Visit note: servo motor for the elbow of a small six-axis robot arm

The arm builder needs a servo motor with holding brake, position feedback and two flying leads. It sits inside the elbow casting and drives the joint through the builder's own reducer. 10,000 a year.

**Ratings**
- 1.27 N m continuous up to 4200 rpm, then 550 W at the shaft; 3.82 N m peak; 6000 rpm top speed; 600 V DC link.
- With power off, the shaft holds 1.5 N m, even with a tired brake. The cabinet's brake output is 24 V, plus or minus 10 %. The drive does the stopping.
- Shaft end carries 245 N radially and 68 N axially toward the motor.

**Room and mass**
- 165 mm behind the mounting face, 90 mm square. On one side the lead outlet may reach 55 mm from the axis.
- At most 3.1 kg.

**Given by the arm**
- Bore 74 H7, 6 mm deep, which the motor must seal; beyond it a 50 mm opening. Four M6 threads on an 87 mm circle, with screws put in from the motor's side.
- The reducer's input part centres on a 16 h6 shaft that ends 17 mm ahead of the mounting face, and takes three M4 screws into its end on a 10 mm circle.
- The converter in the robot's foot reads a two-pole resolver (7 V, 10 kHz) and a PTC signal for the winding's temperature.
- Leads run forward past the flange, at least 230 mm long from the motor's outlet, to a six-way plug of 4.2 mm pitch and a twelve-way plug of 3.0 mm pitch.

**Surroundings and service**
- Closed casting, 45 °C, no moving air; reducer grease at the shaft; IP40.
- A damaged lead must be changeable without disturbing bearings or winding.

The maker is a usual small-motor works: machining, presses, winding, potting and assembly, with outside suppliers for castings, forgings, extrusions, mouldings, sintered and sheet parts, rubber, electronics, plating and heat treatment.

**Design reasoning**

**What the elbow asks**

550 W at 1.27 N m means about 4140 rpm, so the rated point and the 4200 rpm corner agree. The awkward demands are the closed casting, the radial load on a long shaft end, and the length: winding, brake, resolver and plugs must share 165 mm.

I stack them along one shaft: front bearing, rotor, brake, rear bearing, resolver. With the brake in front, any grease that got past the shaft seal would reach its lining. Behind the winding it is out of the way.

For the stator I compare overlapping windings with one coil on each tooth. Overlapping end turns usually stand out 15 to 20 mm at each end; my tooth coils, potted and with their connections, take 7.8 mm in front and 11.5 mm behind. The motor comes to 148 mm with tooth coils, so overlapping ones would take it to between 159 and 169 mm, with little or no room left. Tooth coils win.

Twelve teeth with ten poles have a winding factor of 0.933. With eight poles it is 0.866, which would need a stack nearly 3 mm longer. With 240 turns a phase, 1.0 T, a 35 mm stack and a gap radius of about 20 mm, torque per ampere is 3 × √2 × 240 × 1.0 × 0.035 × 0.020 × 0.933 = 0.66 N m. That means 1.9 A rated and 5.8 A peak. At 6000 rpm, even if two phases peak together, the back-EMF is 2 × √2 × 0.22 × 628 = 391 V, well below 600 V.

**Rotor and stator**

The running gap is 0.5 mm: a 42 mm bore round a 41 mm rotor. Both cores are stamped from 0.5 mm electrical steel, 70 sheets each, varnish-bonded into packs. The rotor sheets have a tab that drives the shaft and small nibs that space the magnets. At 6000 rpm each 6.9 g magnet pulls outward with 0.0069 × 0.0189 × 628² = 51 N. The ten load the 0.3 mm glass bandage to 510 / (2π × 0.3 × 35) = 7.7 N/mm².

All twelve coils are wound alike, 60 turns of 0.53 mm wire, and a ring board on their pins sets their senses and joins them in star. Three thermistors, one a phase, lie in the slots. Everything is potted in epoxy, which carries heat to the housing and keeps brake dust off the winding. The copper makes 3 × 4 × 0.46 × 1.9² = 20 W cold, and more when hot.

The stator housing is extruded 6063, sawn to 78 mm. Cast with 1° of draft it would grow 2.7 mm in diameter over that length, all of it wall I don't want. The housing is shrunk over the stator, 0.04 to 0.15 mm tight. Heat takes about 0.06 mm off that, so a 3 mm pin backs it up; at peak torque it would see 3.82 / 0.0354 = 108 N.

The two end shields have more shape, so they are die-cast A380, machined at their seats. Their spigots are drawn 0.01 mm small, to js6, in H6 bores, with 0.04 mm of play at most, which keeps the rotor central in its gap. Four M4 × 100 screws tie the three lengths together, with 7.5 mm of thread in the front shield.

**Bearings and shaft**

A 6203 sits in front and a 6201 behind, 105.5 mm apart. The 245 N acts 25 mm ahead of the front bearing's middle, so that bearing carries 245 × 130.5 / 105.5 = 303 N and the rear one 58 N. At a rating of about 9.5 kN the front bearing lasts over 80,000 hours at 6000 rpm on this load alone, and about 40,000 with the 100 N of preload as well, which make an equivalent load of some 380 N. Bending in the 17 mm journal is 6100 / 482 = 13 N/mm², or 52 with a notch factor of 4, against some 250 in reversed bending, so C45 is ample. I harden it only at the seal's track.

The front bearing is the fixed one, held on the shaft by shoulder and circlip, and in the shield by a screwed plate. The rear outer ring floats under two nested wave washers. Together they push the shaft forward with 100 N, more than the 68 N thrust, so the thrust can't shift the shaft through the bearings' play.

**A brake with a tenth of a millimetre**

A permanent-magnet brake has no backlash, but its coil must cancel the magnet within a band of current, and here the supply swings by 10 % and the coil runs hot. I take springs that close and a coil that opens. Six springs of 30 N press a disc between two faces at a mean radius of 22 mm: 2 × 0.4 × 180 × 0.022 = 3.2 N m. If friction falls to 0.24, 1.9 N m is left.

The price is the air gap. Three spacers, ground as a set to suit armature and disc, hold it to 0.10 to 0.14 mm. The disc is pressed phenolic lining and slides on a sintered hub with sixteen teeth. That costs about 1° of play at the motor shaft. The armature and counter plate are blanked steel, ground and nickel plated. The magnet body is turned from free-cutting steel.

**Getting the leads out**

Soldered leads would tie the rear shield to the winding. Instead, three keyed sockets stand on the brake's back, and the resolver has its own. The rear shield has windows for them and goes on without any wire. Both leads are made up beforehand, and their flat inner plugs pass through a side port and a window. A moulded hood presses 0.25 mm into each jacket, against a rubber saddle. The hood and the rear cap are glass-filled PBT. The phases and earth use 0.5 mm² wire, the brake 0.25 mm². The earth tag is screwed to bare aluminium.

**Order of assembly**

The rotor is built and balanced first, then takes the bearing plate, front bearing and circlip. The front shield slides over it, and the work then stands on the shaft end, which is 9 mm proud of the seal boss. The housed, potted stator goes over the rotor in a jig. The bench-tested brake slides onto its hub in plain view. The rear bearing is pressed on by its inner ring, so no force crosses the balls. Then come the rear shield, screws, shaft seal, resolver and leads. The resolver is turned to zero and clamped before cap and hood close. To change a lead, cap and hood come off, the earth screw comes out and the plugs pull.

**Check against the brief**

- Torque, power and speed: the voltage and current sums allow them; torque per ampere is to be tested. Heating at 45 °C in a closed casting isn't shown: losses of hot copper, iron and the 7.6 W brake coil must be set against what flange and surface shed, then tested. The winding's clearances for 600 V must be worked out and proof-tested too.
- Holding 1.5 N m: met, about 1.8 N m with friction down to 0.24 and the gap worn to 0.22 mm, where the springs have lost about 1 N each.
- Brake opening on 21.6 V: to be tested. I estimate that a hot coil still opens it somewhere between 0.22 and 0.28 mm. Until samples are gauged, 0.22 mm is the wear limit, which leaves 0.08 mm of wear on the widest new gap; if hot samples fail there, the coil must be stronger.
- Shaft loads: met, as worked above.
- Length: met, 148.2 mm of 165. Section: met, 80 mm square of 90, with 0.2 mm of label on one side. Outlet: met, 48.2 mm of 55 from the axis.
- Mass: met, 2.8 kg of 3.1.
- Arm, shaft and plug interfaces: sizes met; the shaft end's h6 isn't in the model yet. The pilot is 74 h7, 5 mm high with an O-ring, and the seal boss is 42 mm across. The shaft end is 16 by 17 mm with three M4 on 10 mm; the plugs have six ways at 4.2 mm and twelve at 3.0. M6 × 16 screws lie in scallops behind the flange, but the two on the hood's side need an angled key, as the rear shield's block stands behind them; the arm builder must be asked whether the elbow leaves room to turn it.
- Resolver and temperature signals: met, two poles at 7 V and 10 kHz, and three PTCs in series.
- Free leads: met, about 340 mm for power and 260 mm for signals, against 230.
- IP40 and grease: O-rings, gasket and a fluororubber lip seal close every joint; to be tested. The 16 × 38 × 7 seal is outside the standard row, so it needs its own source.
- Lead change: met, as inner plugs at most 9 mm wide pass the 12 mm port.
- 10,000 a year: castings, stampings and mouldings suit it, but the time to match spacers brake by brake must still be worked out.

design.py (build123d, millimetres) builds the pieces and their assembly, and ends with product, the parts list, where each made piece names the folder of its shop programs. Its other words: bodies: what moves as one, the first standing still; joins: how the copies of a body hold; joints: a tree, each at 0 in the pose drawn; after: joints that move first; stops: copies that meet at the end of a range; springs: their two ends; cables: drawn only; order: each copy with the way it comes from, and how far; show: about six seconds of the product at work; part_of: the larger machine; in_place: wound, tied or threaded where it sits; yearly: how many are made in a year; spec: the ratings, loads, sizes and flows of such a product; drives: what moves each axis; tolerances: datums, sizes and fits that matter, by piece. Part 1 of 2:

FILE: design.py
"""Axis-3 servo motor of a small six-axis robot: 80 mm frame, 12 slots, 10 poles, holding brake and resolver.

The motor's own frame: z runs back along the shaft from the mounting face, x points to the cable hood, y is up.
"""

import math

from build123d import *


# Frame
FRAME = 80
PAD_W = 48  # the four flat pads that stand out of the round body
PAD_R = 2
VALLEY_R = 1
TIE_X, TIE_Y = 35, 19
TIE_D, TIE_L, TIE_HOLE = 4, 100, 4.5
LEAD_IN = 0.5
SLIP = 0.04  # play of a centring fit
SPIGOT_PLAY = 0.01  # the two shields' spigots centre the rotor in the stator: they are drawn at the middle of h6
TAIL_PLAY = 0.02
RING_PRESS, SHRINK_FIT = 0.04, 0.09  # heat takes 0.06 off the stator's fit, so a pin backs it up
STATOR_BAND = (-0.03, 0.06)  # on the laminations' outside, which grows as the die wears
EDGE_BREAK, FINE_BREAK = 0.3, 0.2
CORD, GROOVE_W, GROOVE_DEEP = 1.5, 2.1, 1.2  # O-rings, squeezed by a fifth
M3, M3_HOLE, M3_CORE = 3, 3.4, 2.5
M4, M4_HOLE, M4_CORE = 4, 4.5, 3.3
SUNK_HEAD = 6.72  # ISO 10642 M3
M3_WASHER = (3.2, 7, 0.5)
POINT = 140  # drill point

# Front shield
FLANGE_T, FLANGE_CORNER_D = 3, 99
MOUNT_PCD, MOUNT_HOLE, MOUNT_SINK = 87, 6.6, 7
PILOT_D, PILOT_H, PILOT_GROOVE_Z = 74, 5, -3.3
BAND_D, BAND_STEP = 66, 0.2  # the rim of the pilot's face stands back a little
BOSS_D, BOSS_H = 42, 8
SEAL_D, SEAL_W, SEAL_Z = 38, 7, -0.7  # shaft seal 16 x 38 x 7, wider than DIN 3760's row
LAND_D = 35
FRONT_BEARING = (17, 24.4, 40, 12)  # 6203: bore, inner ring, outside, width
FRONT_BEARING_Z = 2
HUB_D, RIM_BORE, WEB_Z = 47, 64, -2
RIB_T, SCREW_RIB_T, POCKET_R, POCKET_DRAFT = 2.5, 8.5, 2, 2.5
EAR_D, EAR_Z, EAR_BLEND, EAR_PLAY = 7, 13, 3.2, 0.2
RIM_D, FRONT_SPIGOT_D, FRONT_SPIGOT_Z, FRONT_GROOVE_Z = 71.2, 71, 19, 14.7
TIE_TAP, TIE_DRILL = 8.8, 10
PLATE_D, PLATE_BORE, PLATE_T, PLATE_PCD = 60, 34, 2.5, 51
PLATE_NIP = 0.2  # the outer ring stands proud of the hub by 0.08 or more, so the plate clamps it, with 1.7 kN
PLATE_SCREW_L, PLATE_TAP, PLATE_DRILL = 8, 7, 8.5
PLATE_Z = FRONT_BEARING_Z + FRONT_BEARING[3]
HUB_Z = PLATE_Z - PLATE_NIP

# Stator housing
HOUSING_L = 78
RELIEF_D, RELIEF_L = 76.8, 17
SCALLOP_D, SCALLOP_L, SCALLOP_R = 12, 27, 5  # behind the flange's corners, to lay in ISO 4762 M6 x 16 screws with ISO 7092 washers
SEAM = 0.5
LABEL_W, LABEL_L, LABEL_T, LABEL_R, LABEL_Z = 30, 59, 0.2, 1.5, 15
JOINT_Z = FLANGE_T + HOUSING_L

# Stator: 4 x 60 turns a phase in 1.0 T give 0.66 N m an ampere, and 390 V peak at 6000 rpm
SLOTS, POLES = 12, 10
STATOR_D, STATOR_BORE, STACK, SHEET, STACK_Z = 72, 42, 35, 0.5, 28
TOOTH_W, SHOE_X, YOKE_X, SLOT_MOUTH, SLOT_R = 5.5, 22.5, 32, 2.2, 0.25
PAPER_T, PAPER_CUFF, PAPER_LIP = 0.25, 2, 3.5  # one liner a slot: it stands out of both ends of the core, and turns up between coil and shoe tip
SADDLE_H, SADDLE_R, CHEEK_T, FINE_DRAFT = 2.5, 0.5, 1.1, 0.5
INNER_WING, OUTER_WING, INNER_CHEEK, OUTER_CHEEK = 9.4, 15, 5, 7.5
PEG_X, PEG_D, PEG_L, PEG_PLAY = 32.8, 1.5, 2.5, 0.1  # it locates the insulator on the yoke
POST_R, POST_TURN, POST_D, POST_L, POST_DEEP, POST_PRESS = 33.2, 3, 1, 8, 3, 0.01  # terminal pins, with a knurled foot that bottoms in its hole
SOCLE_W, SOCLE_T, SOCLE_H = 6.4, 2.4, 5.2  # the insulator's boss for them
COIL_BEND, COIL_WIRE, COIL_WRAPS = 0.8, 0.53, 3  # 60 turns, 0.46 ohm, 8.6 A/mm2 at the rated current
BOARD_D, BOARD_BORE, BOARD_T, POST_HOLE = 69.5, 38, 1.6, 1.2
PHASE_PAD_R, PHASE_PAD_TURN, PHASE_PAD_STEP, PHASE_PAD_HOLE = 30, 108, 8.2, 1.1
PROBE_R, PROBE_D, PROBE_L, PROBE_IN = 29, 2.6, 9, 2
PROBE_TURNS = (135, 195, 255)  # each lies in a slot between two coils of one phase: W, U, V
PROBE_HOLE_R, PROBE_HOLE_TURN, PROBE_HOLE = 30.4, 225, 3  # their sleeved leads pass the board 4.7 from its copper
RESIN_FRONT, RESIN_STEP, RESIN_BACK, RESIN_BORE, RESIN_NECK = 20.2, 68.5, 74.5, 42.4, 35
PIN_D, PIN_L, PIN_Z, PIN_IN, PIN_PRESS, NOTCH_PLAY = 3, 5, 58, 1.2, 0.02, 0.2  # under the label; it clocks the stator, and takes its torque when hot
SHEETS = round(STACK / SHEET)
SLOT_PITCH = 360 / SLOTS
TEETH = [k * SLOT_PITCH for k in range(SLOTS)]
STACK_END = STACK_Z + STACK
BOARD_Z = STACK_END + OUTER_CHEEK
POST_Z = STACK_END + SOCLE_H - POST_DEEP
PROBE_Z = STACK_Z + PROBE_IN
COIL_IN, COIL_OUT, COIL_GAP = SHOE_X + PAPER_T, YOKE_X - PAPER_T, SLOT_MOUTH + 2 * PAPER_T
WINDOW_W, WINDOW_L = TOOTH_W + 2 * PAPER_T, STACK + 2 * SADDLE_H

# Rotor
CORE_D, CORE_SEAT, BOND = 35, 20, 0.05
NIB_W, NIB_H, MAGNET_T, MAGNET_ARC = 1.8, 0.8, 2.7, 29.5
BANDAGE_T = 0.3  # leaves a running gap of 0.5
RING_D, RING_T = 40, 3
KEY_W, KEY_L, KEY_DEEP, KEY_HUB_DEEP, KEY_Z, KEY_EDGE = 4, 10, 2.5, 1.8, 76.5, 0.2  # DIN 6885 A 4 x 4 x 10
TAIL_KEY_W, TAIL_KEY_L, TAIL_KEY_DEEP, TAIL_KEY_HUB_DEEP, TAIL_KEY_Z = 2, 6, 1.2, 1, 126.5  # DIN 6885 A 2 x 2 x 6: it clocks the resolver to the magnets
TAB_DEEP, TAB_PLAY = 1.5, 0.1

# Shaft
STUB_D, STUB_L = 16, 17
FACE_PCD, FACE_TURN, FACE_SINK, CENTRE_D, CENTRE_DEEP = 10, 75, 4.4, 2.5, 3
FACE_TAP, FACE_DRILL = 6.5, 7.7
JOURNAL_Z, JOURNAL_FIT = -0.4, 0.01  # k5
CLIP_T, CLIP_GROOVE, CLIP_SLOT = 1, 16.2, 1.1  # DIN 471, 17 x 1
CLIP_LUG, CLIP_BACK, CLIP_EYE, CLIP_LUG_W, CLIP_GAP = 3.8, 2.3, 1.7, 3.4, 3.3
COLLAR_D, HUB_SEAT, BRAKE_HUB_Z = 23, 16, 70.5
UNDERCUT_W, UNDERCUT_DEEP = 1.5, 0.2
REAR_BEARING = (12, 18.4, 32, 10)  # 6201
BEARING_EDGE = 0.3
TAIL_D, TAIL_PITCH, TAIL_RELIEF_D, TAIL_END = 10, 0.75, 8.8, 144.5
NUT_AF, NUT_H = 16, 5

# Brake housing, z from its front seat
CASE_L, CASE_FLANGE_T, CASE_DRAFT = 29, 3, 1
RIDGE_W, RIDGE_BLEND = 33, 2.5
BLOCK_H, BLOCK_L = 70, 26.5
RECESS_IN, RECESS_OUT, RECESS_FLOOR, RECESS_L, RECESS_R, SLIDE_DRAFT = 15.6, 33.5, 32.3, 14, 2, 3
HOOD_SEAT, HOOD_SEAT_L = 39.2, 22.5
CORING_Y, CORING_W, CORING_L, CORING_X = 27, 4.5, 19, 27
PORT_W, PORT_L, PORT_Z, PORT_X = 13.5, 12, 12, 30
CASE_SPIGOT_L, CASE_GROOVE_Z = 5, -3.4
ROOM_D, ROOM_DRAFT, ROOM_Z, WALL_Z, BACK_Z = 66, 1.4, 24, 27, 33.5
CAP_BORE, CAP_PLAY, CAP_GROOVE_Z = 69, 0.3, 30
NECK_D, NECK_BORE, NECK_WALL, NECK_DRAFT = 43.5, 25, 2, 1.5
TIE_SINK_D, TIE_SINK = 7.5, 4.5
MOTOR_TURN, SENSOR_TURN = 120, 240
WAYS = (0, MOTOR_TURN, SENSOR_TURN)  # for the wires from the hood, the winding and the thermistors: each a flat on the brake and a window in the back wall
WAY_X, WAY_R, WAY_W = 22.2, 32.2, 19
EARTH_R, EARTH_TURN, EARTH_SCREW_L = 28, 26.5, 6
WAVES, WAVE_D, WAVE_BORE, WAVE_T, WAVE_H = 2, 31.6, 26.4, 0.4, 1.6  # nested, 50 N each: more than the rated thrust
REAR_BEARING_Z = JOINT_Z + WALL_Z + 0.5
WAVE_Z = REAR_BEARING_Z + REAR_BEARING[3]
WAVE_SEAT = WAVE_Z + WAVE_H + (WAVES - 1) * WAVE_T
CASE_END = JOINT_Z + CASE_L

# Brake: 2 faces x 0.4 x 6 springs x 30 N x 22 mm = 3.2 N m, or 1.9 if the lining's friction falls to 0.24.
BRAKE_D, BRAKE_BORE, BRAKE_L, BRAKE_FLAT, BRAKE_PCD = 62, 18, 20.5, 26.5, 55
POT_BORE, POT_D, POT_DEEP, POTTING_T, POT_SLOT, POT_SLOT_DEEP = 32, 48, 17, 1, 4, 6
SPRINGS, SPRING_SPREAD, SPRING_POCKET, SPRING_DEEP = 6, 20, 4.7, 11  # one on each side of a spacer
SPRING_D, SPRING_WIRE, SPRING_COILS, SPRING_FREE = 4.4, 0.8, 9, 14.2
AIR_GAP, ARMATURE_T, ARMATURE_BORE = 0.12, 3.8, 18  # the spacers are ground in sets, to suit armature and disc as measured
DISC_D, DISC_T, DISC_COLLAR_D, DISC_COLLAR_L, DISC_RECESS, DISC_DRAFT = 49, 4, 33, 2.5, 0.5, 1
COUNTER_D, COUNTER_BORE, COUNTER_T, COUNTER_EAR_D, COUNTER_BLEND = 52, 40, 2.9, 9.6, 2
SPACER_D, SPACER_BORE, SPACER_PLAY, SPACER_TURN = 5, 3.2, 0.3, 60
COUNTER_SCREW_L, COUNTER_SINK, COUNTER_TAP, COUNTER_DRILL = 16, 6.8, 6, 7.5
BRAKE_SCREW_L, BRAKE_TAP, BRAKE_DRILL = 12, 7, 8.5  # in line with the spacers
SPLINES, SPLINE_ROOT, SPLINE_TIP, SPLINE_FOOT, SPLINE_TOP, SPLINE_PLAY, BRAKE_HUB_L = 16, 23.5, 27, 2.8, 1.6, 0.1, 12  # 1 degree of backlash
SPLINE_LEAD, SPLINE_LAND = 1, 0.2  # the hub's teeth are chamfered, and the disc's mouth flares at tips and flanks
POLE_Z = JOINT_Z + WALL_Z - BRAKE_L
ARMATURE_Z = POLE_Z - AIR_GAP - ARMATURE_T
DISC_Z = ARMATURE_Z - DISC_T
COUNTER_Z = DISC_Z - COUNTER_T
BRAKE_END = POLE_Z + BRAKE_L
SPACER_L = POLE_Z - DISC_Z
SPRING_L = SPRING_DEEP + AIR_GAP

# Resolver, size 15
RESOLVER_D, RESOLVER_BODY, RESOLVER_BORE, RESOLVER_L, RESOLVER_RIM = 37, 35, 20.6, 16, 3
RESOLVER_ROTOR_D, RESOLVER_SLEEVE_D, RESOLVER_CORE_L = 20, 14, 6
SLEEVE_D, SLEEVE_BORE, SLEEVE_OVER = 16, 12.1, 1  # the nut clamps rotor, spacer and the bearing's inner ring against the shaft's shoulder
CLAMP_D, CLAMP_BORE, CLAMP_T, CLAMP_PCD, CLAMP_EAR_D, CLAMP_TURN = 45.5, 38, 0.8, 46, 8, 40
TONGUE_W, TONGUE_X, TONGUE_R = 5, 17.7, 0.5  # only three tongues bear on the rim, midway between the screws
CLAMP_NIP = 0.4  # the rim stands proud, and the ring springs on it with 135 N, at 540 N/mm2
CLAMP_SCREW_L, CLAMP_TAP, CLAMP_DRILL, LUG_D = 6, 6, 7.5, 7.5
RESOLVER_Z = WAVE_SEAT + NECK_WALL
CLAMP_Z = RESOLVER_Z + RESOLVER_RIM - CLAMP_NIP
NUT_Z = RESOLVER_Z + RESOLVER_L
SLEEVE_L, JOURNAL_END = RESOLVER_Z - WAVE_Z, RESOLVER_Z - SLEEVE_OVER

# Cap
CAP_L, CAP_D, CAP_ACROSS, CAP_RIDGE_W, CAP_DRAFT, CAP_EDGE = 38, 74.6, 75, 28, 0.75, 1.5
CAP_END_T, CAP_GAP = 2.5, 0.2  # it stands on its screw towers, and its rim stays clear
PRY_W, PRY_H, PRY_DEEP = 6, 1.2, 1.8  # a notch for a screwdriver in each side ridge
CAP_PCD, CAP_TURN, CAP_SCREW_L = 58, 84, 8
TOWER_W, TOWER_FOOT, WELL_W, WELL_L, TOWER_DRAFT = 11, 2.5, 7.4, 1.4, 0.5
CAP_Z = CASE_END + CAP_GAP
TOWER_Z = BACK_Z - CASE_L - CAP_GAP

# Cable hood, x from its front face along the motor, z out from the gasket
HOOD_Z, HOOD_L, HOOD_W, HOOD_H, HOOD_R, HOOD_EDGE, HOOD_DRAFT = 82.5, 19.5, 29, 8.2, 2, 1, 1
HOOD_SCREW_X, HOOD_SCREW_Y, HOOD_NOTCH_W, HOOD_FOOT = 12, 11.5, 6.2, 4
HOOD_SCREW_L, HOOD_WALL, HOOD_GRIP, HOOD_ROOM_W = 10, 1.7, 3.5, 14.2
HOOD_TAP, HOOD_DRILL = 6, 6.8
GASKET_T, GASKET_SET, STOP_D, STOP_PLAY = 1, 0.8, 5.4, 0.4  # collars on the hood stop the squeeze at a fifth
LEAD_NIP, FLARE_L, FLARE_H = 0.25, 1.2, 0.5  # hood and saddle each press a quarter into the jackets' wall of 1; the mouth flares where the leads flex
HORN_H = 2.4  # the saddle's sides
NOTCH_LEAN = 5  # the sides of the leads' notch, along which the mould's halves shut on each other
LEAD_D, LEAD_Y, LEAD_X = 6.4, 3.6, 43.3
HOOD_X = HOOD_SEAT + GASKET_SET

# Plugs: length, width, height, shroud length, pitch, ways in a row, length of the side ribs
POWER_PLUG = (33, 14.5, 11.5, 17, 4.2, 3, 31)
SIGNAL_PLUG = (17.5, 20.5, 8.5, 10, 3, 6, 9)
PLUG_WALL, PLUG_STEP, PLUG_CAVITY, CATCH_L, CATCH_H, PLUG_RIB_W, PLUG_RIB_H = 0.9, 0.5, 4, 3, 1.4, 3.5, 1
TAG_HOLE, TAG_D, TAG_T, TAG_BEND, TAG_TAIL, TAG_W, TAG_EYE = 3.2, 5.5, 0.3, 4.5, 7.5, 3, 1.4

# Connectors under the cap: pitch, ways, the plug's thickness and length, how deep it goes in
MOTOR_LINK, PAIR_LINK, RESOLVER_LINK = (3, 3, 3.6, 9, 5), (2, 2, 3.6, 9, 5), (1.5, 6, 2.8, 7, 4)
LINK_WALL, LINK_CAVITY, LINK_KEY, BARB_W, BARB_L, BARB_H = 0.7, 1.5, 0.6, 1.6, 1.5, 0.4
SOCKET_IN, SOCKET_OUT, SOCKET_H, SOCKET_SKIRT, SOCKET_X, SOCKET_WIRE_X = 23.4, 30.2, 12, 2, 27.6, 28.3  # they stand on the brake's back
STUD_X, STUD_D, STUD_L, STUD_HOLE_L = 24.5, 2, 2.3, 2.5
MOTOR_SOCKET, BRAKE_SOCKET, SENSOR_SOCKET = (MOTOR_TURN, -3), (MOTOR_TURN, 5.4), (SENSOR_TURN, -3)  # the way, and the place across it
OUTLET_IN, OUTLET_OUT = 10.8, 16.5  # the resolver's own socket, on its back
OUTLET_Z = NUT_Z + RESOLVER_LINK[2] / 2 + LINK_WALL

UP = (Align.CENTER, Align.CENTER, Align.MIN)
DOWN = (Align.CENTER, Align.CENTER, Align.MAX)
TIES = [(sx * TIE_X, sy * TIE_Y) for sx, sy in ((1, 1), (-1, 1), (-1, -1), (1, -1))]


def tan(degrees):
    return math.tan(math.radians(degrees))


def polar(r, degrees):
    return r * math.cos(math.radians(degrees)), r * math.sin(math.radians(degrees))


def circle_of(d, count=3, start=0):
    """Evenly spaced points on a pitch circle."""
    return [polar(d / 2, start + 360 * k / count) for k in range(count)]


def turned(x, y, degrees):
    """A point, turned about the axis."""
    return polar(math.hypot(x, y), degrees + math.degrees(math.atan2(y, x)))


def section(*points):
    """A half section to revolve about z, from (diameter, z) corners."""
    with BuildSketch(Plane.XZ) as half:
        with BuildLine():
            Polyline(*[(d / 2, z) for d, z in points], close=True)
        make_face()
    return half.sketch


def groove(d, z, play=0):
    """Corners of an O-ring groove that starts at z on an outside diameter. Its edges are broken, and it is shallower where the bore has play."""
    root, lip, end = d + play - 2 * GROOVE_DEEP, d - 2 * FINE_BREAK, z + GROOVE_W
    return [(d, z - FINE_BREAK), (lip, z), (root, z), (root, end), (lip, end), (d, end + FINE_BREAK)]


def tapped(d, core, thread, drilled):
    """A blind tapped hole that runs down from z = 0."""
    with BuildPart() as hole:
        revolve(section((0, 0), (d, 0), (d, -thread), (core, -thread), (core, -drilled), (0, -drilled - core / 2 / tan(POINT / 2))), Axis.Z)
    return hole.part


def on_circle(sketch, d):
    """The corners of a sketch that lie on a circle about its origin."""
    return sketch.vertices().filter_by(lambda v: abs(math.hypot(v.X, v.Y) - d / 2) < 1e-4)


def face_on(part, plane):
    """The largest face of a part that lies on a plane."""
    return part.faces().filter_by(plane).filter_by(lambda f: plane.contains(f.center(), 1e-4)).sort_by(SortBy.AREA)[-1]


def cross(d, across, side_w, top_w, blend=VALLEY_R):
    """The body's outline: a circle with a flat pad on each of four sides."""
    with BuildSketch() as outline:
        Circle(d / 2)
        RectangleRounded(across, side_w, PAD_R)
        RectangleRounded(top_w, across, PAD_R)
        fillet(on_circle(outline, d).filter_by(lambda v: min(abs(v.X), abs(v.Y)) > 1), blend)
    return outline.sketch


def eared(d, ear_d, centres, blend):
    """A circle with a round-ended ear out to each centre."""
    with BuildSketch() as outline:
        Circle(d / 2)
        for x, y in centres:
            with Locations((x / 2, y / 2)):
                SlotCenterToCenter(math.hypot(x, y), ear_d, rotation=math.degrees(math.atan2(y, x)))
        fillet(on_circle(outline, d), blend)
    return outline.sketch


def drafted(outline, length, angle):
    """A prism whose walls lean in from the plane of its outline."""
    with BuildPart() as prism:
        extrude(outline, length)
        draft(prism.faces().sort_by(Axis.Z)[1:-1], Plane(outline.face()), angle)
    return prism.part


def flange_outline():
    with BuildSketch() as outline:
        Rectangle(FRAME, FRAME)
        Circle(FLANGE_CORNER_D / 2, mode=Mode.INTERSECT)
    return outline.sketch


def shield_pockets(above=0):
    """The pockets between six ribs, three of which widen to take screws; they may be carried on above the hub."""
    with BuildPart() as pockets:
        with BuildSketch(Plane.XY.offset(HUB_Z + above)) as mouths:
            Circle(RIM_BORE / 2 - LEAD_IN)
            Circle(HUB_D / 2, mode=Mode.SUBTRACT)
            with PolarLocations(0, 3):
                Polygon((HUB_D / 2 - POCKET_R, -SCREW_RIB_T / 2), (RIM_BORE / 2, -RIB_T / 2), (RIM_BORE / 2, RIB_T / 2), (HUB_D / 2 - POCKET_R, SCREW_RIB_T / 2), align=None, mode=Mode.SUBTRACT)
            with PolarLocations(PLATE_PCD / 2, 3, 60):
                Rectangle(RIM_BORE / 2, RIB_T, mode=Mode.SUBTRACT)
            fillet(mouths.vertices(), POCKET_R)
            if above:
                offset(amount=above * tan(POCKET_DRAFT))
        extrude(amount=WEB_Z - HUB_Z - above, taper=POCKET_DRAFT)
        fillet(pockets.edges().group_by(Axis.Z)[0], POCKET_R / 2)
    return pockets.part


def make_front_shield():
    bore, spigot, band, c = FRONT_BEARING[2], FRONT_SPIGOT_D - SPIGOT_PLAY, BAND_STEP - PILOT_H, LEAD_IN
    with BuildPart() as shield:
        extrude(flange_outline(), FLANGE_T)
        chamfer(shield.faces().filter_by(Plane.XY).edges(), EDGE_BREAK)
        extrude(eared(RIM_D, EAR_D, TIES, EAR_BLEND), EAR_Z)
        # pilot and seal boss in front, spigot behind
        revolve(section((0, -BOSS_H), (BOSS_D - c, -BOSS_H), (BOSS_D, -BOSS_H + c / 2), (BOSS_D, -PILOT_H), (BAND_D, -PILOT_H), (BAND_D + 2 * BAND_STEP, band),
                        (PILOT_D - 2 * c, band), (PILOT_D, band + c), *groove(PILOT_D, PILOT_GROOVE_Z), (PILOT_D, 0), (0, 0)), Axis.Z)
        revolve(section((0, EAR_Z), (spigot, EAR_Z), *groove(spigot, FRONT_GROOVE_Z), (spigot, FRONT_SPIGOT_Z - c), (spigot - 2 * c, FRONT_SPIGOT_Z), (0, FRONT_SPIGOT_Z)), Axis.Z)
        # seal bore, shoulder, bearing seat and the recess for the bearing plate
        revolve(section((0, -BOSS_H), (SEAL_D + c, -BOSS_H), (SEAL_D, -BOSS_H + c), (SEAL_D, SEAL_Z), (LAND_D, SEAL_Z), (LAND_D, FRONT_BEARING_Z), (bore, FRONT_BEARING_Z),
                        (bore, HUB_Z - c), (bore + 2 * c, HUB_Z), (RIM_BORE, HUB_Z), (RIM_BORE, FRONT_SPIGOT_Z), (0, FRONT_SPIGOT_Z)), Axis.Z, mode=Mode.SUBTRACT)
        add(shield_pockets(), mode=Mode.SUBTRACT)
        with Locations(*[place for x, y in circle_of(MOUNT_PCD, 4, 45) for place in (Location((x, y, 0), (180, 0, 0)), Location((x, y, FLANGE_T)))]):
            CounterSinkHole(MOUNT_HOLE / 2, MOUNT_SINK / 2, counter_sink_angle=90)
        with Locations(*[(x, y, EAR_Z) for x, y in TIES]):
            add(tapped(TIE_D, M4_CORE, TIE_TAP, TIE_DRILL), mode=Mode.SUBTRACT)
        with Locations(*[(x, y, HUB_Z) for x, y in circle_of(PLATE_PCD)]):
            add(tapped(M3, M3_CORE, PLATE_TAP, PLATE_DRILL), mode=Mode.SUBTRACT)
    return shield.part


def housing_channels():
    """Four take the tie screws; the other four keep the extrusion's walls even."""
    return TIES + [(y, x) for x, y in TIES]


def make_stator_housing():
    mouth, ears, seat, c = RIM_D + 2 * EAR_PLAY, EAR_Z - FLANGE_T + EAR_PLAY, STACK_Z - FLANGE_T, LEAD_IN
    with BuildPart() as scallop:
        Cylinder(SCALLOP_D / 2, SCALLOP_L, align=UP)
        fillet(scallop.edges().sort_by(Axis.Z)[-1], SCALLOP_R)
    with BuildPart() as housing:
        extrude(cross(FRAME, FRAME, PAD_W, PAD_W).moved(Pos(0, 0, RELIEF_L)), HOUSING_L - RELIEF_L)
        chamfer(housing.faces().sort_by(Axis.Z)[-1].edges(), SEAM)
        extrude(cross(RELIEF_D, FRAME, PAD_W, PAD_W, EAR_BLEND), RELIEF_L)
        revolve(section((0, 0), (mouth, 0), (mouth, ears), (FRONT_SPIGOT_D, ears + c), (FRONT_SPIGOT_D, seat), (STATOR_D, seat), (STATOR_D, HOUSING_L - 2 * c),
                        (STATOR_D + 2 * c, HOUSING_L), (0, HOUSING_L)), Axis.Z, mode=Mode.SUBTRACT)
        extrude(eared(mouth, EAR_D + 2 * EAR_PLAY, TIES, EAR_BLEND - EAR_PLAY), ears, mode=Mode.SUBTRACT)
        with PolarLocations(MOUNT_PCD / 2, 4, 45):
            add(scallop.part, mode=Mode.SUBTRACT)
        with Locations(*housing_channels()):
            Hole(TIE_HOLE / 2)
        with Locations(Plane((0, FRAME / 2, PIN_Z - FLANGE_T), z_dir=(0, 1, 0))):
            Hole((PIN_D - PIN_PRESS) / 2, PIN_L)
    return housing.part


def case_outline(top_w, block):
    """The brake housing's outline at its seat; the block widens the side that carries the hood."""
    with BuildSketch() as outline:
        Circle(FRAME / 2)
        RectangleRounded(FRAME, PAD_W, PAD_R)
        RectangleRounded(top_w, FRAME, PAD_R)
        if block:
            with Locations((FRAME / 4, 0)):
                RectangleRounded(FRAME / 2, BLOCK_H, PAD_R)
        fillet(on_circle(outline, FRAME).filter_by(lambda v: min(abs(v.X), abs(v.Y)) > 1), VALLEY_R)
        if block:
            fillet(outline.vertices().filter_by(lambda v: abs(v.X - top_w / 2) < 1e-4 and abs(abs(v.Y) - BLOCK_H / 2) < 1e-4), RIDGE_BLEND if top_w == RIDGE_W else VALLEY_R)
    return outline.sketch


def slide_pocket(plane, length, width, depth):
    """What a slide forms: a pocket that opens out from its floor on the plane."""
    with BuildPart() as pocket:
        with BuildSketch(plane.offset(depth)):
            grown = 2 * depth * tan(SLIDE_DRAFT)
            RectangleRounded(length + grown, width + grown, RECESS_R + grown / 2)
        extrude(amount=-depth, taper=SLIDE_DRAFT)
        fillet(pocket.faces().sort_by(Axis(plane.origin, plane.z_dir))[0].edges(), RECESS_R / 2)
    return pocket.part


def case_recesses(side):
    """The two recesses beside the upper (1) or lower (-1) ridge."""
    x, z = (RECESS_IN + RECESS_OUT) / 2, CASE_FLANGE_T + RECESS_L / 2
    return [slide_pocket(Plane((sx * x, side * RECESS_FLOOR, z), (1, 0, 0), (0, side, 0)), RECESS_OUT - RECESS_IN, RECESS_L, FRAME / 4) for sx in (1, -1)]


def case_side_pockets():
    """The wires' port, and a coring pocket above and below it."""
    port = slide_pocket(Plane((PORT_X, 0, PORT_Z), (0, 0, 1), (1, 0, 0)), PORT_L, PORT_W, FRAME / 2)
    return [port] + [slide_pocket(Plane((CORING_X, y, BLOCK_L / 2), (0, 0, 1), (1, 0, 0)), CORING_L, CORING_W, FRAME / 2) for y in (CORING_Y, -CORING_Y)]


def case_windows():
    """The three windows in the back wall; they open out toward the brake, and lead its sockets in."""
    with BuildPart() as windows:
        with BuildSketch(Plane.XY.offset(ROOM_Z)) as mouths:
            with PolarLocations(WAY_X, len(WAYS)):
                Rectangle(WAY_R, WAY_W, align=(Align.MIN, Align.CENTER))
            Circle(WAY_R, mode=Mode.INTERSECT)
            fillet(mouths.vertices(), RECESS_R)
        extrude(amount=BACK_Z - ROOM_Z, taper=SLIDE_DRAFT)
    return windows.part


def case_body():
    """The brake housing's cast outside."""
    with BuildPart() as body:
        add(drafted(case_outline(PAD_W, True), CASE_FLANGE_T, CASE_DRAFT))
        add(drafted(case_outline(RIDGE_W, True), BLOCK_L, CASE_DRAFT))
        add(drafted(case_outline(RIDGE_W, False), CASE_L, CASE_DRAFT))
    return body.part


def neck_outline():
    return eared(NECK_D, LUG_D, circle_of(CLAMP_PCD, 3, CLAMP_TURN), VALLEY_R).moved(Pos(0, 0, BACK_Z))


def brake_posts():
    """Where the spacers stand, and behind them the brake's screws."""
    return circle_of(BRAKE_PCD, 3, SPACER_TURN)


def make_brake_housing():
    front, back, bore, c = STATOR_D - SPIGOT_PLAY, CAP_BORE - CAP_PLAY, REAR_BEARING[2] + JOURNAL_FIT, LEAD_IN
    floor, seat, top = WAVE_SEAT - JOINT_Z, RESOLVER_Z - JOINT_Z, CLAMP_Z - JOINT_Z
    room_end = ROOM_D - 2 * (CASE_SPIGOT_L + ROOM_Z) * tan(ROOM_DRAFT)
    with BuildPart() as case:
        add(case_body())
        revolve(section((0, -CASE_SPIGOT_L), (front - 2 * c, -CASE_SPIGOT_L), (front, c - CASE_SPIGOT_L), *groove(front, CASE_GROOVE_Z), (front, 0), (0, 0)), Axis.Z)
        revolve(section((0, CASE_L), (back, CASE_L), *groove(back, CAP_GROOVE_Z, CAP_PLAY), (back, BACK_Z - c), (back - 2 * c, BACK_Z), (0, BACK_Z)), Axis.Z)
        extrude(neck_outline(), top - BACK_Z, taper=NECK_DRAFT)
        # brake room, brake seat, bearing seat, shoulder and resolver seat
        revolve(section((0, -CASE_SPIGOT_L), (ROOM_D, -CASE_SPIGOT_L), (room_end, ROOM_Z), (BRAKE_D + 2 * c, ROOM_Z), (BRAKE_D, ROOM_Z + c), (BRAKE_D, WALL_Z),
                        (bore + 2 * c, WALL_Z), (bore, WALL_Z + c), (bore, floor), (NECK_BORE, floor), (NECK_BORE, seat), (RESOLVER_D, seat), (RESOLVER_D, top - c / 2),
                        (RESOLVER_D + c, top), (0, top)), Axis.Z, mode=Mode.SUBTRACT)
        add([*case_recesses(1), *case_recesses(-1), *case_side_pockets(), case_windows()], mode=Mode.SUBTRACT)
        with BuildSketch(Plane.YZ.offset(HOOD_SEAT)):  # the gasket's seat
            Rectangle(FRAME, 2 * HOOD_SEAT_L)
        extrude(amount=FRAME / 2, mode=Mode.SUBTRACT)
        # the cut edges that a hand or a wire meets: round both seat faces, and the mouths in the gasket's seat
        for z in (0, CASE_L):
            chamfer(face_on(case, Plane.XY.offset(z)).outer_wire().edges(), FINE_BREAK)
        chamfer([edge for mouth in face_on(case, Plane.YZ.offset(HOOD_SEAT)).inner_wires() for edge in mouth.edges()], FINE_BREAK)
        with Locations(*[(x, y, CASE_L) for x, y in TIES]):
            Cylinder(TIE_HOLE / 2, CASE_L, align=DOWN, mode=Mode.SUBTRACT)
            CounterSinkHole(TIE_SINK_D / 2, TIE_SINK_D / 2 + FINE_BREAK, TIE_SINK, counter_sink_angle=90)
        with BuildSketch(Plane.XY.offset(BACK_Z)):  # through the back wall
            with Locations(*circle_of(CAP_PCD, 3, CAP_TURN), polar(EARTH_R, EARTH_TURN)):
                Circle(M3 / 2)
            with Locations(*brake_posts()):
                Circle(M4_HOLE / 2)
        extrude(amount=ROOM_Z - BACK_Z, mode=Mode.SUBTRACT)
        with Locations(*[(x, y, top) for x, y in circle_of(CLAMP_PCD, 3, CLAMP_TURN)]):
            add(tapped(M3, M3_CORE, CLAMP_TAP, CLAMP_DRILL), mode=Mode.SUBTRACT)
        with Locations(*[Plane((HOOD_SEAT, y, HOOD_Z + HOOD_SCREW_X - JOINT_Z), z_dir=(1, 0, 0)) for y in (HOOD_SCREW_Y, -HOOD_SCREW_Y)]):  # blind: they lie outside the seal
            add(tapped(M3, M3_CORE, HOOD_TAP, HOOD_DRILL), mode=Mode.SUBTRACT)
    return case.part


def pry_notches():
    with BuildPart() as notches:
        with BuildSketch():
            with PolarLocations(CAP_ACROSS / 2, 2):
                RectangleRounded(2 * PRY_DEEP, PRY_W, LEAD_IN)
        extrude(amount=PRY_H)
    return notches.part


def make_cap():
    foot, roof = TOWER_Z, CAP_L - CAP_END_T
    bore = lambda z: CAP_BORE + 2 * (foot / 2 - z) * tan(CAP_DRAFT)
    with BuildPart() as room:
        revolve(section((0, 0), (bore(0) + LEAD_IN, 0), (bore(LEAD_IN), LEAD_IN), (bore(roof), roof), (0, roof)), Axis.Z)
        fillet(room.faces().sort_by(Axis.Z)[-1].outer_wire().edges(), CAP_EDGE)
        with BuildSketch(Plane.XY.offset(roof)):  # three screw towers, joined to the wall
            with PolarLocations(CAP_PCD / 2 + TOWER_W / 2, 3, CAP_TURN):
                SlotCenterToCenter(TOWER_W, TOWER_W + 2 * (roof - foot) * tan(TOWER_DRAFT))
        extrude(amount=foot - roof, taper=TOWER_DRAFT, mode=Mode.SUBTRACT)
    with BuildPart() as cap:
        add(drafted(cross(CAP_D, CAP_ACROSS, CAP_RIDGE_W, CAP_RIDGE_W), CAP_L, CAP_DRAFT))
        fillet(cap.faces().sort_by(Axis.Z)[-1].edges(), CAP_EDGE)
        add(room.part, mode=Mode.SUBTRACT)
        with BuildSketch(Plane.XY.offset(CAP_L)):  # wells for the screw heads
            with PolarLocations(CAP_PCD / 2 + WELL_L / 2, 3, CAP_TURN):
                SlotCenterToCenter(WELL_L, WELL_W + 2 * (CAP_L - foot - TOWER_FOOT) * tan(TOWER_DRAFT))
        extrude(amount=foot + TOWER_FOOT - CAP_L, taper=TOWER_DRAFT, mode=Mode.SUBTRACT)
        with Locations(*circle_of(CAP_PCD, 3, CAP_TURN)):
            Hole(M3_HOLE / 2)
        add(pry_notches(), mode=Mode.SUBTRACT)
    return cap.part


def hood_outline():
    with BuildSketch() as outline:
        with Locations((HOOD_L / 2, 0)):
            RectangleRounded(HOOD_L, HOOD_W, HOOD_R)
    return outline.sketch


def hood_room():
    with BuildSketch() as room:
        with Locations(((HOOD_GRIP + HOOD_L - HOOD_WALL) / 2, 0)):
            RectangleRounded(HOOD_L - HOOD_WALL - HOOD_GRIP, HOOD_ROOM_W, HOOD_EDGE)
    return room.sketch


def lead_notch():
    """The leads' way through the hood's front wall: two arches on leaning sides, flared at the mouth."""
    lead_z, (across, up) = LEAD_X - HOOD_X - LEAD_NIP, polar(LEAD_D / 2, NOTCH_LEAN)
    foot = LEAD_Y + across + (FLARE_H + lead_z + up) * tan(NOTCH_LEAN)
    with BuildPart() as notch:
        with BuildSketch(Plane.YZ.offset(FLARE_L)) as arches:
            with BuildLine():
                arch = CenterArc((LEAD_Y, lead_z), LEAD_D / 2, NOTCH_LEAN, 180 - 2 * NOTCH_LEAN)
                Polyline((0, -FLARE_H), (foot, -FLARE_H), arch @ 0)
                Line(arch @ 1, (0, lead_z + up))
                mirror(about=Plane.YZ)
            make_face()
        extrude(amount=HOOD_GRIP + HOOD_EDGE - FLARE_L, dir=(1, 0, 0))
        extrude(arches.sketch, math.hypot(FLARE_L, FLARE_H), dir=(-FLARE_L, 0, FLARE_H))
    return notch.part


def make_hood():
    reach = HOOD_W / 2 - HOOD_SCREW_Y
    coring_l, coring_w = HOOD_SCREW_X - HOOD_NOTCH_W / 2 - 2 * HOOD_WALL, (HOOD_W - HOOD_ROOM_W) / 2 - 2 * HOOD_WALL
    with BuildPart() as hollows:
        with BuildSketch():
            add(hood_room())
            with Locations(*[(HOOD_WALL + coring_l / 2, s * (HOOD_W + HOOD_ROOM_W) / 4) for s in (1, -1)]):
                RectangleRounded(coring_l, coring_w, HOOD_EDGE)
        extrude(amount=HOOD_H - HOOD_WALL, taper=HOOD_DRAFT)
        fillet(hollows.edges().group_by(Axis.Z)[-1], HOOD_EDGE / 2)
    with BuildPart() as hood:
        extrude(hood_outline(), HOOD_H, taper=HOOD_DRAFT)
        fillet(hood.faces().sort_by(Axis.Z)[-1].edges(), HOOD_EDGE)
        add(hollows.part, mode=Mode.SUBTRACT)
        add(lead_notch(), mode=Mode.SUBTRACT)  # the front wall grips both leads against the gasket's saddle
        with Locations((HOOD_SCREW_X, HOOD_SCREW_Y), (HOOD_SCREW_X, -HOOD_SCREW_Y)):
            Cylinder(STOP_D / 2, GASKET_SET, align=DOWN)
        with BuildSketch(Plane.XY.offset(HOOD_H)):  # notches for the screw heads
            with Locations(*[(HOOD_SCREW_X, s * (HOOD_SCREW_Y + reach / 2)) for s in (1, -1)]):
                SlotCenterToCenter(reach, HOOD_NOTCH_W, rotation=90)
        extrude(amount=HOOD_FOOT - HOOD_H, taper=HOOD_DRAFT, mode=Mode.SUBTRACT)
        with Locations((HOOD_SCREW_X, HOOD_SCREW_Y), (HOOD_SCREW_X, -HOOD_SCREW_Y)):
            Hole(M3_HOLE / 2)
    return hood.part


def make_hood_gasket():
    lead_z, reach = LEAD_X - HOOD_SEAT + LEAD_NIP, HOOD_W / 2 - HOOD_SCREW_Y
    with BuildPart() as gasket:
        with BuildSketch():
            add(hood_outline())
            add(hood_room(), mode=Mode.SUBTRACT)
            with Locations(*[(HOOD_SCREW_X, s * (HOOD_SCREW_Y + reach / 2)) for s in (1, -1)]):
                SlotCenterToCenter(reach, STOP_D + STOP_PLAY, rotation=90, mode=Mode.SUBTRACT)
        extrude(amount=GASKET_T)
        with BuildSketch(Plane.YZ):  # saddle under the leads
            Trapezoid(HOOD_ROOM_W + 2 * GASKET_SET * tan(NOTCH_LEAN), HORN_H, 90 - NOTCH_LEAN, align=(Align.CENTER, Align.MIN))
            Rectangle(2 * LEAD_Y, lead_z - 2 * LEAD_NIP + polar(LEAD_D / 2, NOTCH_LEAN)[1], align=(Align.CENTER, Align.MIN))
            with Locations((LEAD_Y, lead_z), (-LEAD_Y, lead_z)):
                Circle(LEAD_D / 2, mode=Mode.SUBTRACT)
        extrude(amount=HOOD_GRIP)
    return gasket.part


def make_label():
    with BuildPart() as label:
        with BuildSketch():
            RectangleRounded(LABEL_W, LABEL_L, LABEL_R)
        extrude(amount=LABEL_T)
    return label.part


def make_shaft():
    front, rear, hub, tail = FRONT_BEARING[0] + JOURNAL_FIT, REAR_BEARING[0] + JOURNAL_FIT, HUB_SEAT, TAIL_D - TAIL_PLAY
    c, w, cut, collar_end, thread_z = LEAD_IN, UNDERCUT_W, 2 * UNDERCUT_DEEP, STACK_Z - RING_T, NUT_Z - LEAD_IN
    with BuildPart() as shaft:
        revolve(section((0, -STUB_L), (STUB_D - c, -STUB_L), (STUB_D, c - STUB_L), (STUB_D, JOURNAL_Z), (front - c, JOURNAL_Z), (front, JOURNAL_Z + c / 2),
                        (front, FRONT_BEARING_Z - CLIP_SLOT), (CLIP_GROOVE, FRONT_BEARING_Z - CLIP_SLOT), (CLIP_GROOVE, FRONT_BEARING_Z), (front, FRONT_BEARING_Z),
                        (front, PLATE_Z - w), (front - cut, PLATE_Z - w), (front - cut, PLATE_Z), (COLLAR_D, PLATE_Z), (COLLAR_D, collar_end),
                        (CORE_SEAT, collar_end), (CORE_SEAT, BRAKE_HUB_Z - c), (CORE_SEAT - c, BRAKE_HUB_Z), (hub, BRAKE_HUB_Z), (hub, REAR_BEARING_Z - c), (hub - c, REAR_BEARING_Z),
                        (rear - cut, REAR_BEARING_Z), (rear - cut, REAR_BEARING_Z + w), (rear, REAR_BEARING_Z + w), (rear, JOURNAL_END - c), (rear - c, JOURNAL_END),
                        (tail, JOURNAL_END), (tail, thread_z - w), (TAIL_RELIEF_D, thread_z - w), (TAIL_RELIEF_D, thread_z), (TAIL_D, thread_z),
                        (TAIL_D, TAIL_END - c), (TAIL_D - 2 * c, TAIL_END), (0, TAIL_END)), Axis.Z)
        # keyways: for the tabs of the rotor laminations, for the brake hub and for the resolver
        with BuildSketch(Plane.YZ.offset(CORE_SEAT / 2 - TAB_DEEP)):
            with Locations((0, (STACK_Z + BRAKE_HUB_Z) / 2)):
                SlotCenterToCenter(BRAKE_HUB_Z - STACK_Z, KEY_W, rotation=90)
        extrude(amount=KEY_W, mode=Mode.SUBTRACT)
        for seat, deep, z, length, width in ((HUB_SEAT, KEY_DEEP, KEY_Z, KEY_L, KEY_W), (TAIL_D, TAIL_KEY_DEEP, TAIL_KEY_Z, TAIL_KEY_L, TAIL_KEY_W)):
            with BuildSketch(Plane.YZ.offset(seat / 2 - deep)):
                with Locations((0, z)):
                    SlotOverall(length, width, rotation=90)
            extrude(amount=width, mode=Mode.SUBTRACT)
        # the face that takes the reducer's input part
        with Locations(*[Location((x, y, -STUB_L), (180, 0, 0)) for x, y in circle_of(FACE_PCD, 3, FACE_TURN)]):
            add(tapped(M4, M4_CORE, FACE_TAP, FACE_DRILL), mode=Mode.SUBTRACT)
            CounterSinkHole(M4_CORE / 2, FACE_SINK / 2, FACE_TAP, counter_sink_angle=90)
        centre_end = CENTRE_DEEP - STUB_L
        revolve(section((0, -STUB_L), (CENTRE_D, -STUB_L), (CENTRE_D, centre_end), (0, centre_end + CENTRE_D / 2 / tan(POINT / 2))), Axis.Z, mode=Mode.SUBTRACT)
    return shaft.part


def slot_side(x, gap):
    """The point at x that lies half a gap from the middle of the slot beside the tooth along x."""
    return x, x * tan(SLOT_PITCH / 2) - gap / 2 / math.cos(math.radians(SLOT_PITCH / 2))


def both_sides(side):
    """Corners on one side of a slot, from its mouth to the middle of its floor, and then back along the other."""
    return side + [turned(x, -y, SLOT_PITCH) for x, y in reversed(side[:-1])]


def slot_corners():
    """One stator slot and its mouth, beside the tooth that lies along x."""
    return both_sides([slot_side(STATOR_BORE / 2 - SLOT_MOUTH, SLOT_MOUTH), slot_side(SHOE_X, SLOT_MOUTH), (SHOE_X, TOOTH_W / 2), (YOKE_X, TOOTH_W / 2), slot_side(YOKE_X, 0)])


def stator_outline():
    """A circle with the pin's notch behind the top tooth."""
    with BuildSketch() as outline:
        Circle((STATOR_D + SHRINK_FIT) / 2)
        with Locations((0, STATOR_D / 2)):
            RectangleRounded(PIN_D + NOTCH_PLAY, 2 * (PIN_IN + NOTCH_PLAY), SLOT_R, mode=Mode.SUBTRACT)
    return outline.sketch


def make_stator_lamination():
    with BuildSketch() as slot:
        Polygon(*slot_corners(), align=None)
        fillet(slot.vertices(), SLOT_R)
    with BuildPart() as lamination:
        with BuildSketch():
            add(stator_outline())
            Circle(STATOR_BORE / 2, mode=Mode.SUBTRACT)
            with PolarLocations(0, SLOTS):
                add(slot.sketch, mode=Mode.SUBTRACT)
            with PolarLocations(PEG_X, SLOTS):
                Circle((PEG_D + PEG_PLAY) / 2, mode=Mode.SUBTRACT)
        extrude(amount=SHEET)
    return lamination.part


def make_slot_liner():
    iron = both_sides([slot_side(SHOE_X + PAPER_LIP, SLOT_MOUTH), *slot_corners()[1:5]])
    copper = both_sides([slot_side(SHOE_X + PAPER_LIP, COIL_GAP), slot_side(COIL_IN, COIL_GAP), (COIL_IN, WINDOW_W / 2), (COIL_OUT, WINDOW_W / 2), slot_side(COIL_OUT, 0)])
    with BuildPart() as liner:
        with BuildSketch(Plane.XY.offset(-PAPER_CUFF)) as paper:
            Polygon(*iron, *reversed(copper), align=None)
            fillet(paper.vertices().filter_by(lambda v: any(math.dist((v.X, v.Y), p) < 1e-4 for p in iron[2:-2])), SLOT_R)
        extrude(amount=STACK + 2 * PAPER_CUFF, dir=(0, 0, 1))
    return liner.part


def tooth_posts(turn=0):
    """A tooth's two terminal pins: for the start and the finish of its coil."""
    return [polar(POST_R, turn + way * POST_TURN) for way in (-1, 1)]

def make_tooth_insulator():
    wing = (OUTER_WING - SOCLE_W) / 2
    walls = [(SHOE_X - CHEEK_T / 2, 0, CHEEK_T, INNER_WING, INNER_CHEEK), (YOKE_X + SOCLE_T / 2, 0, SOCLE_T, SOCLE_W + 2 * CHEEK_T, SOCLE_H),
             *[(YOKE_X + CHEEK_T / 2, way * (SOCLE_W + wing) / 2, CHEEK_T, wing, OUTER_CHEEK) for way in (-1, 1)]]
    with BuildPart() as insulator:
        with BuildSketch(Plane.YZ.offset(SHOE_X - CHEEK_T / 2)) as saddle:  # it stands between the liners' cuffs, and the wire bends over it
            Trapezoid(TOOTH_W, SADDLE_H, 90 - FINE_DRAFT, align=(Align.CENTER, Align.MIN))
            fillet(saddle.vertices().group_by(Axis.Y)[-1], SADDLE_R)
        extrude(amount=YOKE_X - SHOE_X + CHEEK_T)
        for x, y, thick, wide, high in walls:  # the inner cheek, the pins' boss, and two outer cheeks that carry the board
            with BuildSketch():
                with Locations((x, y)):
                    Rectangle(thick, wide)
            extrude(amount=high, taper=FINE_DRAFT)
        with Locations((PEG_X, 0)):
            Cylinder(PEG_D / 2, PEG_L, align=DOWN)
        chamfer(insulator.edges().sort_by(Axis.Z)[0], EDGE_BREAK)
        with Locations(*[(x, y, SOCLE_H) for x, y in tooth_posts()]):
            Hole((POST_D - POST_PRESS) / 2, POST_DEEP)
    return insulator.part


def winding(inner, outer):
    """The outside of a coil between two places along its tooth; it grows thicker outward."""
    deep = slot_side(outer, COIL_GAP)[1] - WINDOW_W / 2
    with BuildPart() as turns:
        with BuildSketch(Plane.YZ.offset(outer)):
            RectangleRounded(WINDOW_W + 2 * deep, WINDOW_L + 2 * deep, COIL_BEND + deep)
        extrude(amount=inner - outer, taper=SLOT_PITCH / 2)
    return turns.part


def coil_ends():
    """Both ends run over the insulator's boss, and are wrapped on its pins."""
    z = STACK / 2 + SOCLE_H
    with BuildPart() as ends:
        for x, y in tooth_posts():
            with Locations((x, y, z)):
                Cylinder(POST_D / 2 + COIL_WIRE, COIL_WRAPS * COIL_WIRE, align=UP)
            with Locations(Plane((x, y, z + COIL_WIRE), z_dir=(-1, 0, 0))):
                Cylinder(COIL_WIRE / 2, x - COIL_OUT + COIL_WIRE, align=UP)
    return ends.part


def make_coil():
    with BuildPart() as coil:
        add([winding(COIL_IN, COIL_OUT), coil_ends()])
        with BuildSketch(Plane.YZ):
            RectangleRounded(WINDOW_W, WINDOW_L, COIL_BEND)
        extrude(amount=YOKE_X, mode=Mode.SUBTRACT)
        with Locations(*tooth_posts()):
            Hole(POST_D / 2)
    return coil.part


def make_terminal_pin():
    with BuildPart() as pin:
        Cylinder(POST_D / 2, POST_L, align=UP)
    return pin.part


def phase_pads():
    """U, V and W."""
    return [polar(PHASE_PAD_R, PHASE_PAD_TURN + k * PHASE_PAD_STEP) for k in (0, -1, 1)]


def make_ring_board():
    with BuildPart() as board:
        with BuildSketch():
            Circle(BOARD_D / 2)
            Circle(BOARD_BORE / 2, mode=Mode.SUBTRACT)
            with Locations(*[post for a in TEETH for post in tooth_posts(a)]):
                Circle(POST_HOLE / 2, mode=Mode.SUBTRACT)
            with Locations(*phase_pads()):
                Circle(PHASE_PAD_HOLE / 2, mode=Mode.SUBTRACT)
            with Locations(polar(PROBE_HOLE_R, PROBE_HOLE_TURN)):
                Circle(PROBE_HOLE / 2, mode=Mode.SUBTRACT)
        extrude(amount=BOARD_T)
    return board.part


def make_potting():
    """Epoxy, cast under vacuum round a stepped mandrel that draws out forward. It buries coils, pins, board, thermistors and their leads."""
    with BuildPart() as tooth:  # what one wound tooth displaces
        with Locations((0, 0, STACK_Z + STACK / 2)):
            add(winding(SHOE_X - CHEEK_T / 2, YOKE_X))
            add(coil_ends())
        with Locations((0, 0, STACK_END), Location((0, 0, STACK_Z), (180, 0, 0))):
            add(make_tooth_insulator())
        with Locations(*[(x, y, POST_Z) for x, y in tooth_posts()]):
            add(make_terminal_pin())
    with BuildPart() as resin:
        revolve(section((RESIN_BORE, RESIN_FRONT), (FRONT_SPIGOT_D, RESIN_FRONT), (FRONT_SPIGOT_D, STACK_Z), (RESIN_BORE, STACK_Z)), Axis.Z)
        revolve(section((STATOR_BORE, STACK_END), (STATOR_D, STACK_END), (STATOR_D, RESIN_BACK), (RESIN_NECK, RESIN_BACK), (RESIN_NECK, RESIN_STEP), (STATOR_BORE, RESIN_STEP)), Axis.Z)
        with BuildSketch(Plane.XY.offset(STACK_Z)):  # between the two coils of each slot
            with PolarLocations(SHOE_X + PAPER_LIP + 2 * CHEEK_T, SLOTS, SLOT_PITCH / 2):
                Rectangle(YOKE_X - SHOE_X - PAPER_LIP - 2 * CHEEK_T, COIL_GAP, align=(Align.MIN, Align.CENTER))
        extrude(amount=STACK)
        with PolarLocations(0, SLOTS):
            add(tooth.part, mode=Mode.SUBTRACT)
            add(make_slot_liner().moved(Pos(0, 0, STACK_Z)), mode=Mode.SUBTRACT)
        add(tube(BOARD_BORE, BOARD_D, BOARD_T).moved(Pos(0, 0, BOARD_Z)), mode=Mode.SUBTRACT)
        with Locations(*[(*polar(PROBE_R, a), PROBE_Z) for a in PROBE_TURNS]):
            Cylinder(COIL_GAP / 2 + BOND, PROBE_L, align=UP, mode=Mode.SUBTRACT)
    return resin.part


def make_rotor_lamination():
    with BuildPart() as lamination:
        with BuildSketch():
            Circle(CORE_D / 2)
            with PolarLocations(CORE_D / 2, POLES, 180 / POLES):  # nibs between the magnets
                RectangleRounded(2 * NIB_H, NIB_W, SLOT_R)
            Circle((CORE_SEAT + BOND) / 2, mode=Mode.SUBTRACT)
            with Locations((CORE_SEAT / 2, 0)):  # the tab that drives the shaft
                RectangleRounded(2 * (TAB_DEEP - TAB_PLAY), KEY_W - TAB_PLAY, SLOT_R)
        extrude(amount=SHEET)
    return lamination.part


def make_magnet():
    with BuildPart() as magnet:
        revolve(section((CORE_D, 0), (CORE_D + 2 * MAGNET_T, 0), (CORE_D + 2 * MAGNET_T, STACK), (CORE_D, STACK)), Axis.Z, MAGNET_ARC)
    return magnet.part


def tube(bore, d, length):
    with BuildPart() as ring:
        with BuildSketch():
            Circle(d / 2)
            Circle(bore / 2, mode=Mode.SUBTRACT)
        extrude(amount=length)
    return ring.part


def make_bandage():
    return tube(CORE_D + 2 * MAGNET_T, CORE_D + 2 * (MAGNET_T + BANDAGE_T), STACK)


def make_balance_ring():
    return tube(CORE_SEAT - RING_PRESS, RING_D, RING_T)


def make_bearing_plate():
    with BuildPart() as plate:
        add(tube(PLATE_BORE, PLATE_D, PLATE_T))
        with Locations(*circle_of(PLATE_PCD)):
            Hole(M3_HOLE / 2)
    return plate.part


def spring_places():
    return [p for way in (-1, 1) for p in circle_of(BRAKE_PCD, SPRINGS // 2, SPACER_TURN + way * SPRING_SPREAD)]


def stud_places():
    return [turned(STUD_X, y, turn) for turn, y in (MOTOR_SOCKET, BRAKE_SOCKET, SENSOR_SOCKET)]


def make_brake_body():
    d, c = BRAKE_D - SLIP, LEAD_IN
    with BuildPart() as body:
        revolve(section((BRAKE_BORE, 0), (POT_BORE, 0), (POT_BORE, POT_DEEP), (POT_D, POT_DEEP), (POT_D, 0), (d, 0), (d, BRAKE_L - c), (d - 2 * c, BRAKE_L), (BRAKE_BORE, BRAKE_L)), Axis.Z)
        with PolarLocations(BRAKE_FLAT, len(WAYS)):  # the wires pass along these flats
            Box(BRAKE_D / 2, BRAKE_D, BRAKE_L, align=(Align.MIN, Align.CENTER, Align.MIN), mode=Mode.SUBTRACT)
        with Locations(Rot(0, 0, MOTOR_TURN) * Pos((POT_BORE + POT_D) / 4, BRAKE_SOCKET[1])):  # the coil's leads leave here
            Box(BRAKE_D / 2, POT_SLOT, POT_SLOT_DEEP, align=(Align.MIN, Align.CENTER, Align.MIN), mode=Mode.SUBTRACT)
        with Locations(*spring_places()):
            Cylinder(SPRING_POCKET / 2, SPRING_DEEP, align=UP, mode=Mode.SUBTRACT)
        with Locations(*[Location((x, y, 0), (180, 0, 0)) for x, y in brake_posts()]):
            add(tapped(M3, M3_CORE, COUNTER_TAP, COUNTER_DRILL), mode=Mode.SUBTRACT)
        with Locations(*[(x, y, BRAKE_L) for x, y in brake_posts()]):
            add(tapped(M4, M4_CORE, BRAKE_TAP, BRAKE_DRILL), mode=Mode.SUBTRACT)
        with Locations(*[(x, y, BRAKE_L) for x, y in stud_places()]):  # for the sockets
            Cylinder(STUD_D / 2, STUD_HOLE_L, align=DOWN, mode=Mode.SUBTRACT)
    return body.part


def make_brake_coil():
    return tube(POT_BORE + 2 * BOND, POT_D - 2 * BOND, POT_DEEP - POTTING_T)


def make_brake_spring():
    return tube(SPRING_D - 2 * SPRING_WIRE, SPRING_D, SPRING_L)


def armature_outline():
    with BuildSketch() as outline:
        Circle(BRAKE_D / 2)
        with PolarLocations(BRAKE_FLAT, len(WAYS)):
            Rectangle(BRAKE_D, BRAKE_D, align=(Align.MIN, Align.CENTER), mode=Mode.SUBTRACT)
        with PolarLocations((BRAKE_PCD + SPACER_D) / 2, 3, SPACER_TURN):  # it slides on the spacers
            SlotCenterToCenter(SPACER_D, SPACER_D + SPACER_PLAY, mode=Mode.SUBTRACT)
        fillet(on_circle(outline, BRAKE_D), PAD_R)
    return outline.sketch


def make_armature():
    with BuildPart() as armature:
        extrude(armature_outline(), ARMATURE_T)
        Hole(ARMATURE_BORE / 2)
    return armature.part


def spline(play=0):
    """The outline of the brake hub's teeth."""
    root, tip, foot, top = SPLINE_ROOT / 2 + play, SPLINE_TIP / 2 + play, SPLINE_FOOT / 2 + play, SPLINE_TOP / 2 + play
    corners = ((root, -foot), (tip, -top), (tip, top), (root, foot))
    with BuildSketch() as teeth:
        Polygon(*[polar(r, 360 * k / SPLINES + math.degrees(y / r)) for k in range(SPLINES) for r, y in corners], align=None)
    return teeth.sketch


def make_brake_hub():
    with BuildPart() as hub:
        with BuildSketch():
            add(spline())
            Circle((HUB_SEAT + SLIP) / 2, mode=Mode.SUBTRACT)
            Rectangle(HUB_SEAT / 2 + KEY_HUB_DEEP, KEY_W, align=(Align.MIN, Align.CENTER), mode=Mode.SUBTRACT)
        extrude(amount=BRAKE_HUB_L)
        low = BRAKE_HUB_L - SPLINE_LEAD
        revolve(section((SPLINE_ROOT + 2 * SPLINE_LAND, BRAKE_HUB_L), (SPLINE_TIP - 2 * SPLINE_LAND, low), (DISC_D, low), (DISC_D, BRAKE_HUB_L)), Axis.Z, mode=Mode.SUBTRACT)
    return hub.part


def make_friction_disc(stock=0):
    """It rubs outside the counter plate's bore only; the moulding has stock on both rubbing faces."""
    deep, floor = DISC_T + DISC_COLLAR_L, DISC_T - DISC_RECESS
    with BuildPart() as disc:
        revolve(section((0, -DISC_COLLAR_L), (DISC_COLLAR_D - 2 * DISC_COLLAR_L * tan(DISC_DRAFT), -DISC_COLLAR_L), (DISC_COLLAR_D, -stock), (DISC_D - 2 * DISC_T * tan(DISC_DRAFT), -stock),
                        (DISC_D, DISC_T + stock), (COUNTER_BORE + 2 * stock, DISC_T + stock), (COUNTER_BORE - 2 * DISC_RECESS, floor), (0, floor)), Axis.Z)
        teeth = [(SPLINE_PLAY + LEAD_IN, -DISC_COLLAR_L), (SPLINE_PLAY + (deep - SPLINE_LEAD) * tan(FINE_DRAFT), SPLINE_LEAD - DISC_COLLAR_L), (SPLINE_PLAY, DISC_T)]
        loft([spline(play).moved(Pos(0, 0, z)) for play, z in teeth], ruled=True, mode=Mode.SUBTRACT)
    return disc.part


def counter_outline():
    return eared(COUNTER_D, COUNTER_EAR_D, brake_posts(), COUNTER_BLEND)


def make_counter_plate():
    with BuildPart() as plate:
        extrude(counter_outline(), COUNTER_T)
        Hole(COUNTER_BORE / 2)
        with Locations(*[Location((x, y, 0), (180, 0, 0)) for x, y in brake_posts()]):
            CounterSinkHole(M3_HOLE / 2, COUNTER_SINK / 2, counter_sink_angle=90)
    return plate.part


def make_spacer():
    return tube(SPACER_BORE, SPACER_D, SPACER_L)


def make_resolver_spacer():
    return tube(SLEEVE_BORE, SLEEVE_D, SLEEVE_L)


def clamp_bore():
    with BuildSketch() as bore:
        Circle(CLAMP_BORE / 2)
        with PolarLocations(TONGUE_X, 3, CLAMP_TURN + 60):
            Rectangle(TONGUE_W, TONGUE_W, align=(Align.MIN, Align.CENTER), mode=Mode.SUBTRACT)
        fillet(bore.vertices().filter_by(lambda v: abs(v.Y) > 1e-4), TONGUE_R)
    return bore.sketch


def clamp_outline():
    return eared(CLAMP_D, CLAMP_EAR_D, circle_of(CLAMP_PCD, 3, CLAMP_TURN), TONGUE_R)


def make_resolver_clamp():
    with BuildPart() as clamp:
        extrude(clamp_outline(), CLAMP_T)
        extrude(clamp_bore(), CLAMP_T, mode=Mode.SUBTRACT)
        with Locations(*circle_of(CLAMP_PCD, 3, CLAMP_TURN)):
            Hole(M3_HOLE / 2)
    return clamp.part


# Bought parts


def link_ways(link):
    """Where a connector's contacts lie, across it."""
    pitch, ways = link[:2]
    return [(k - (ways - 1) / 2) * pitch for k in range(ways)]
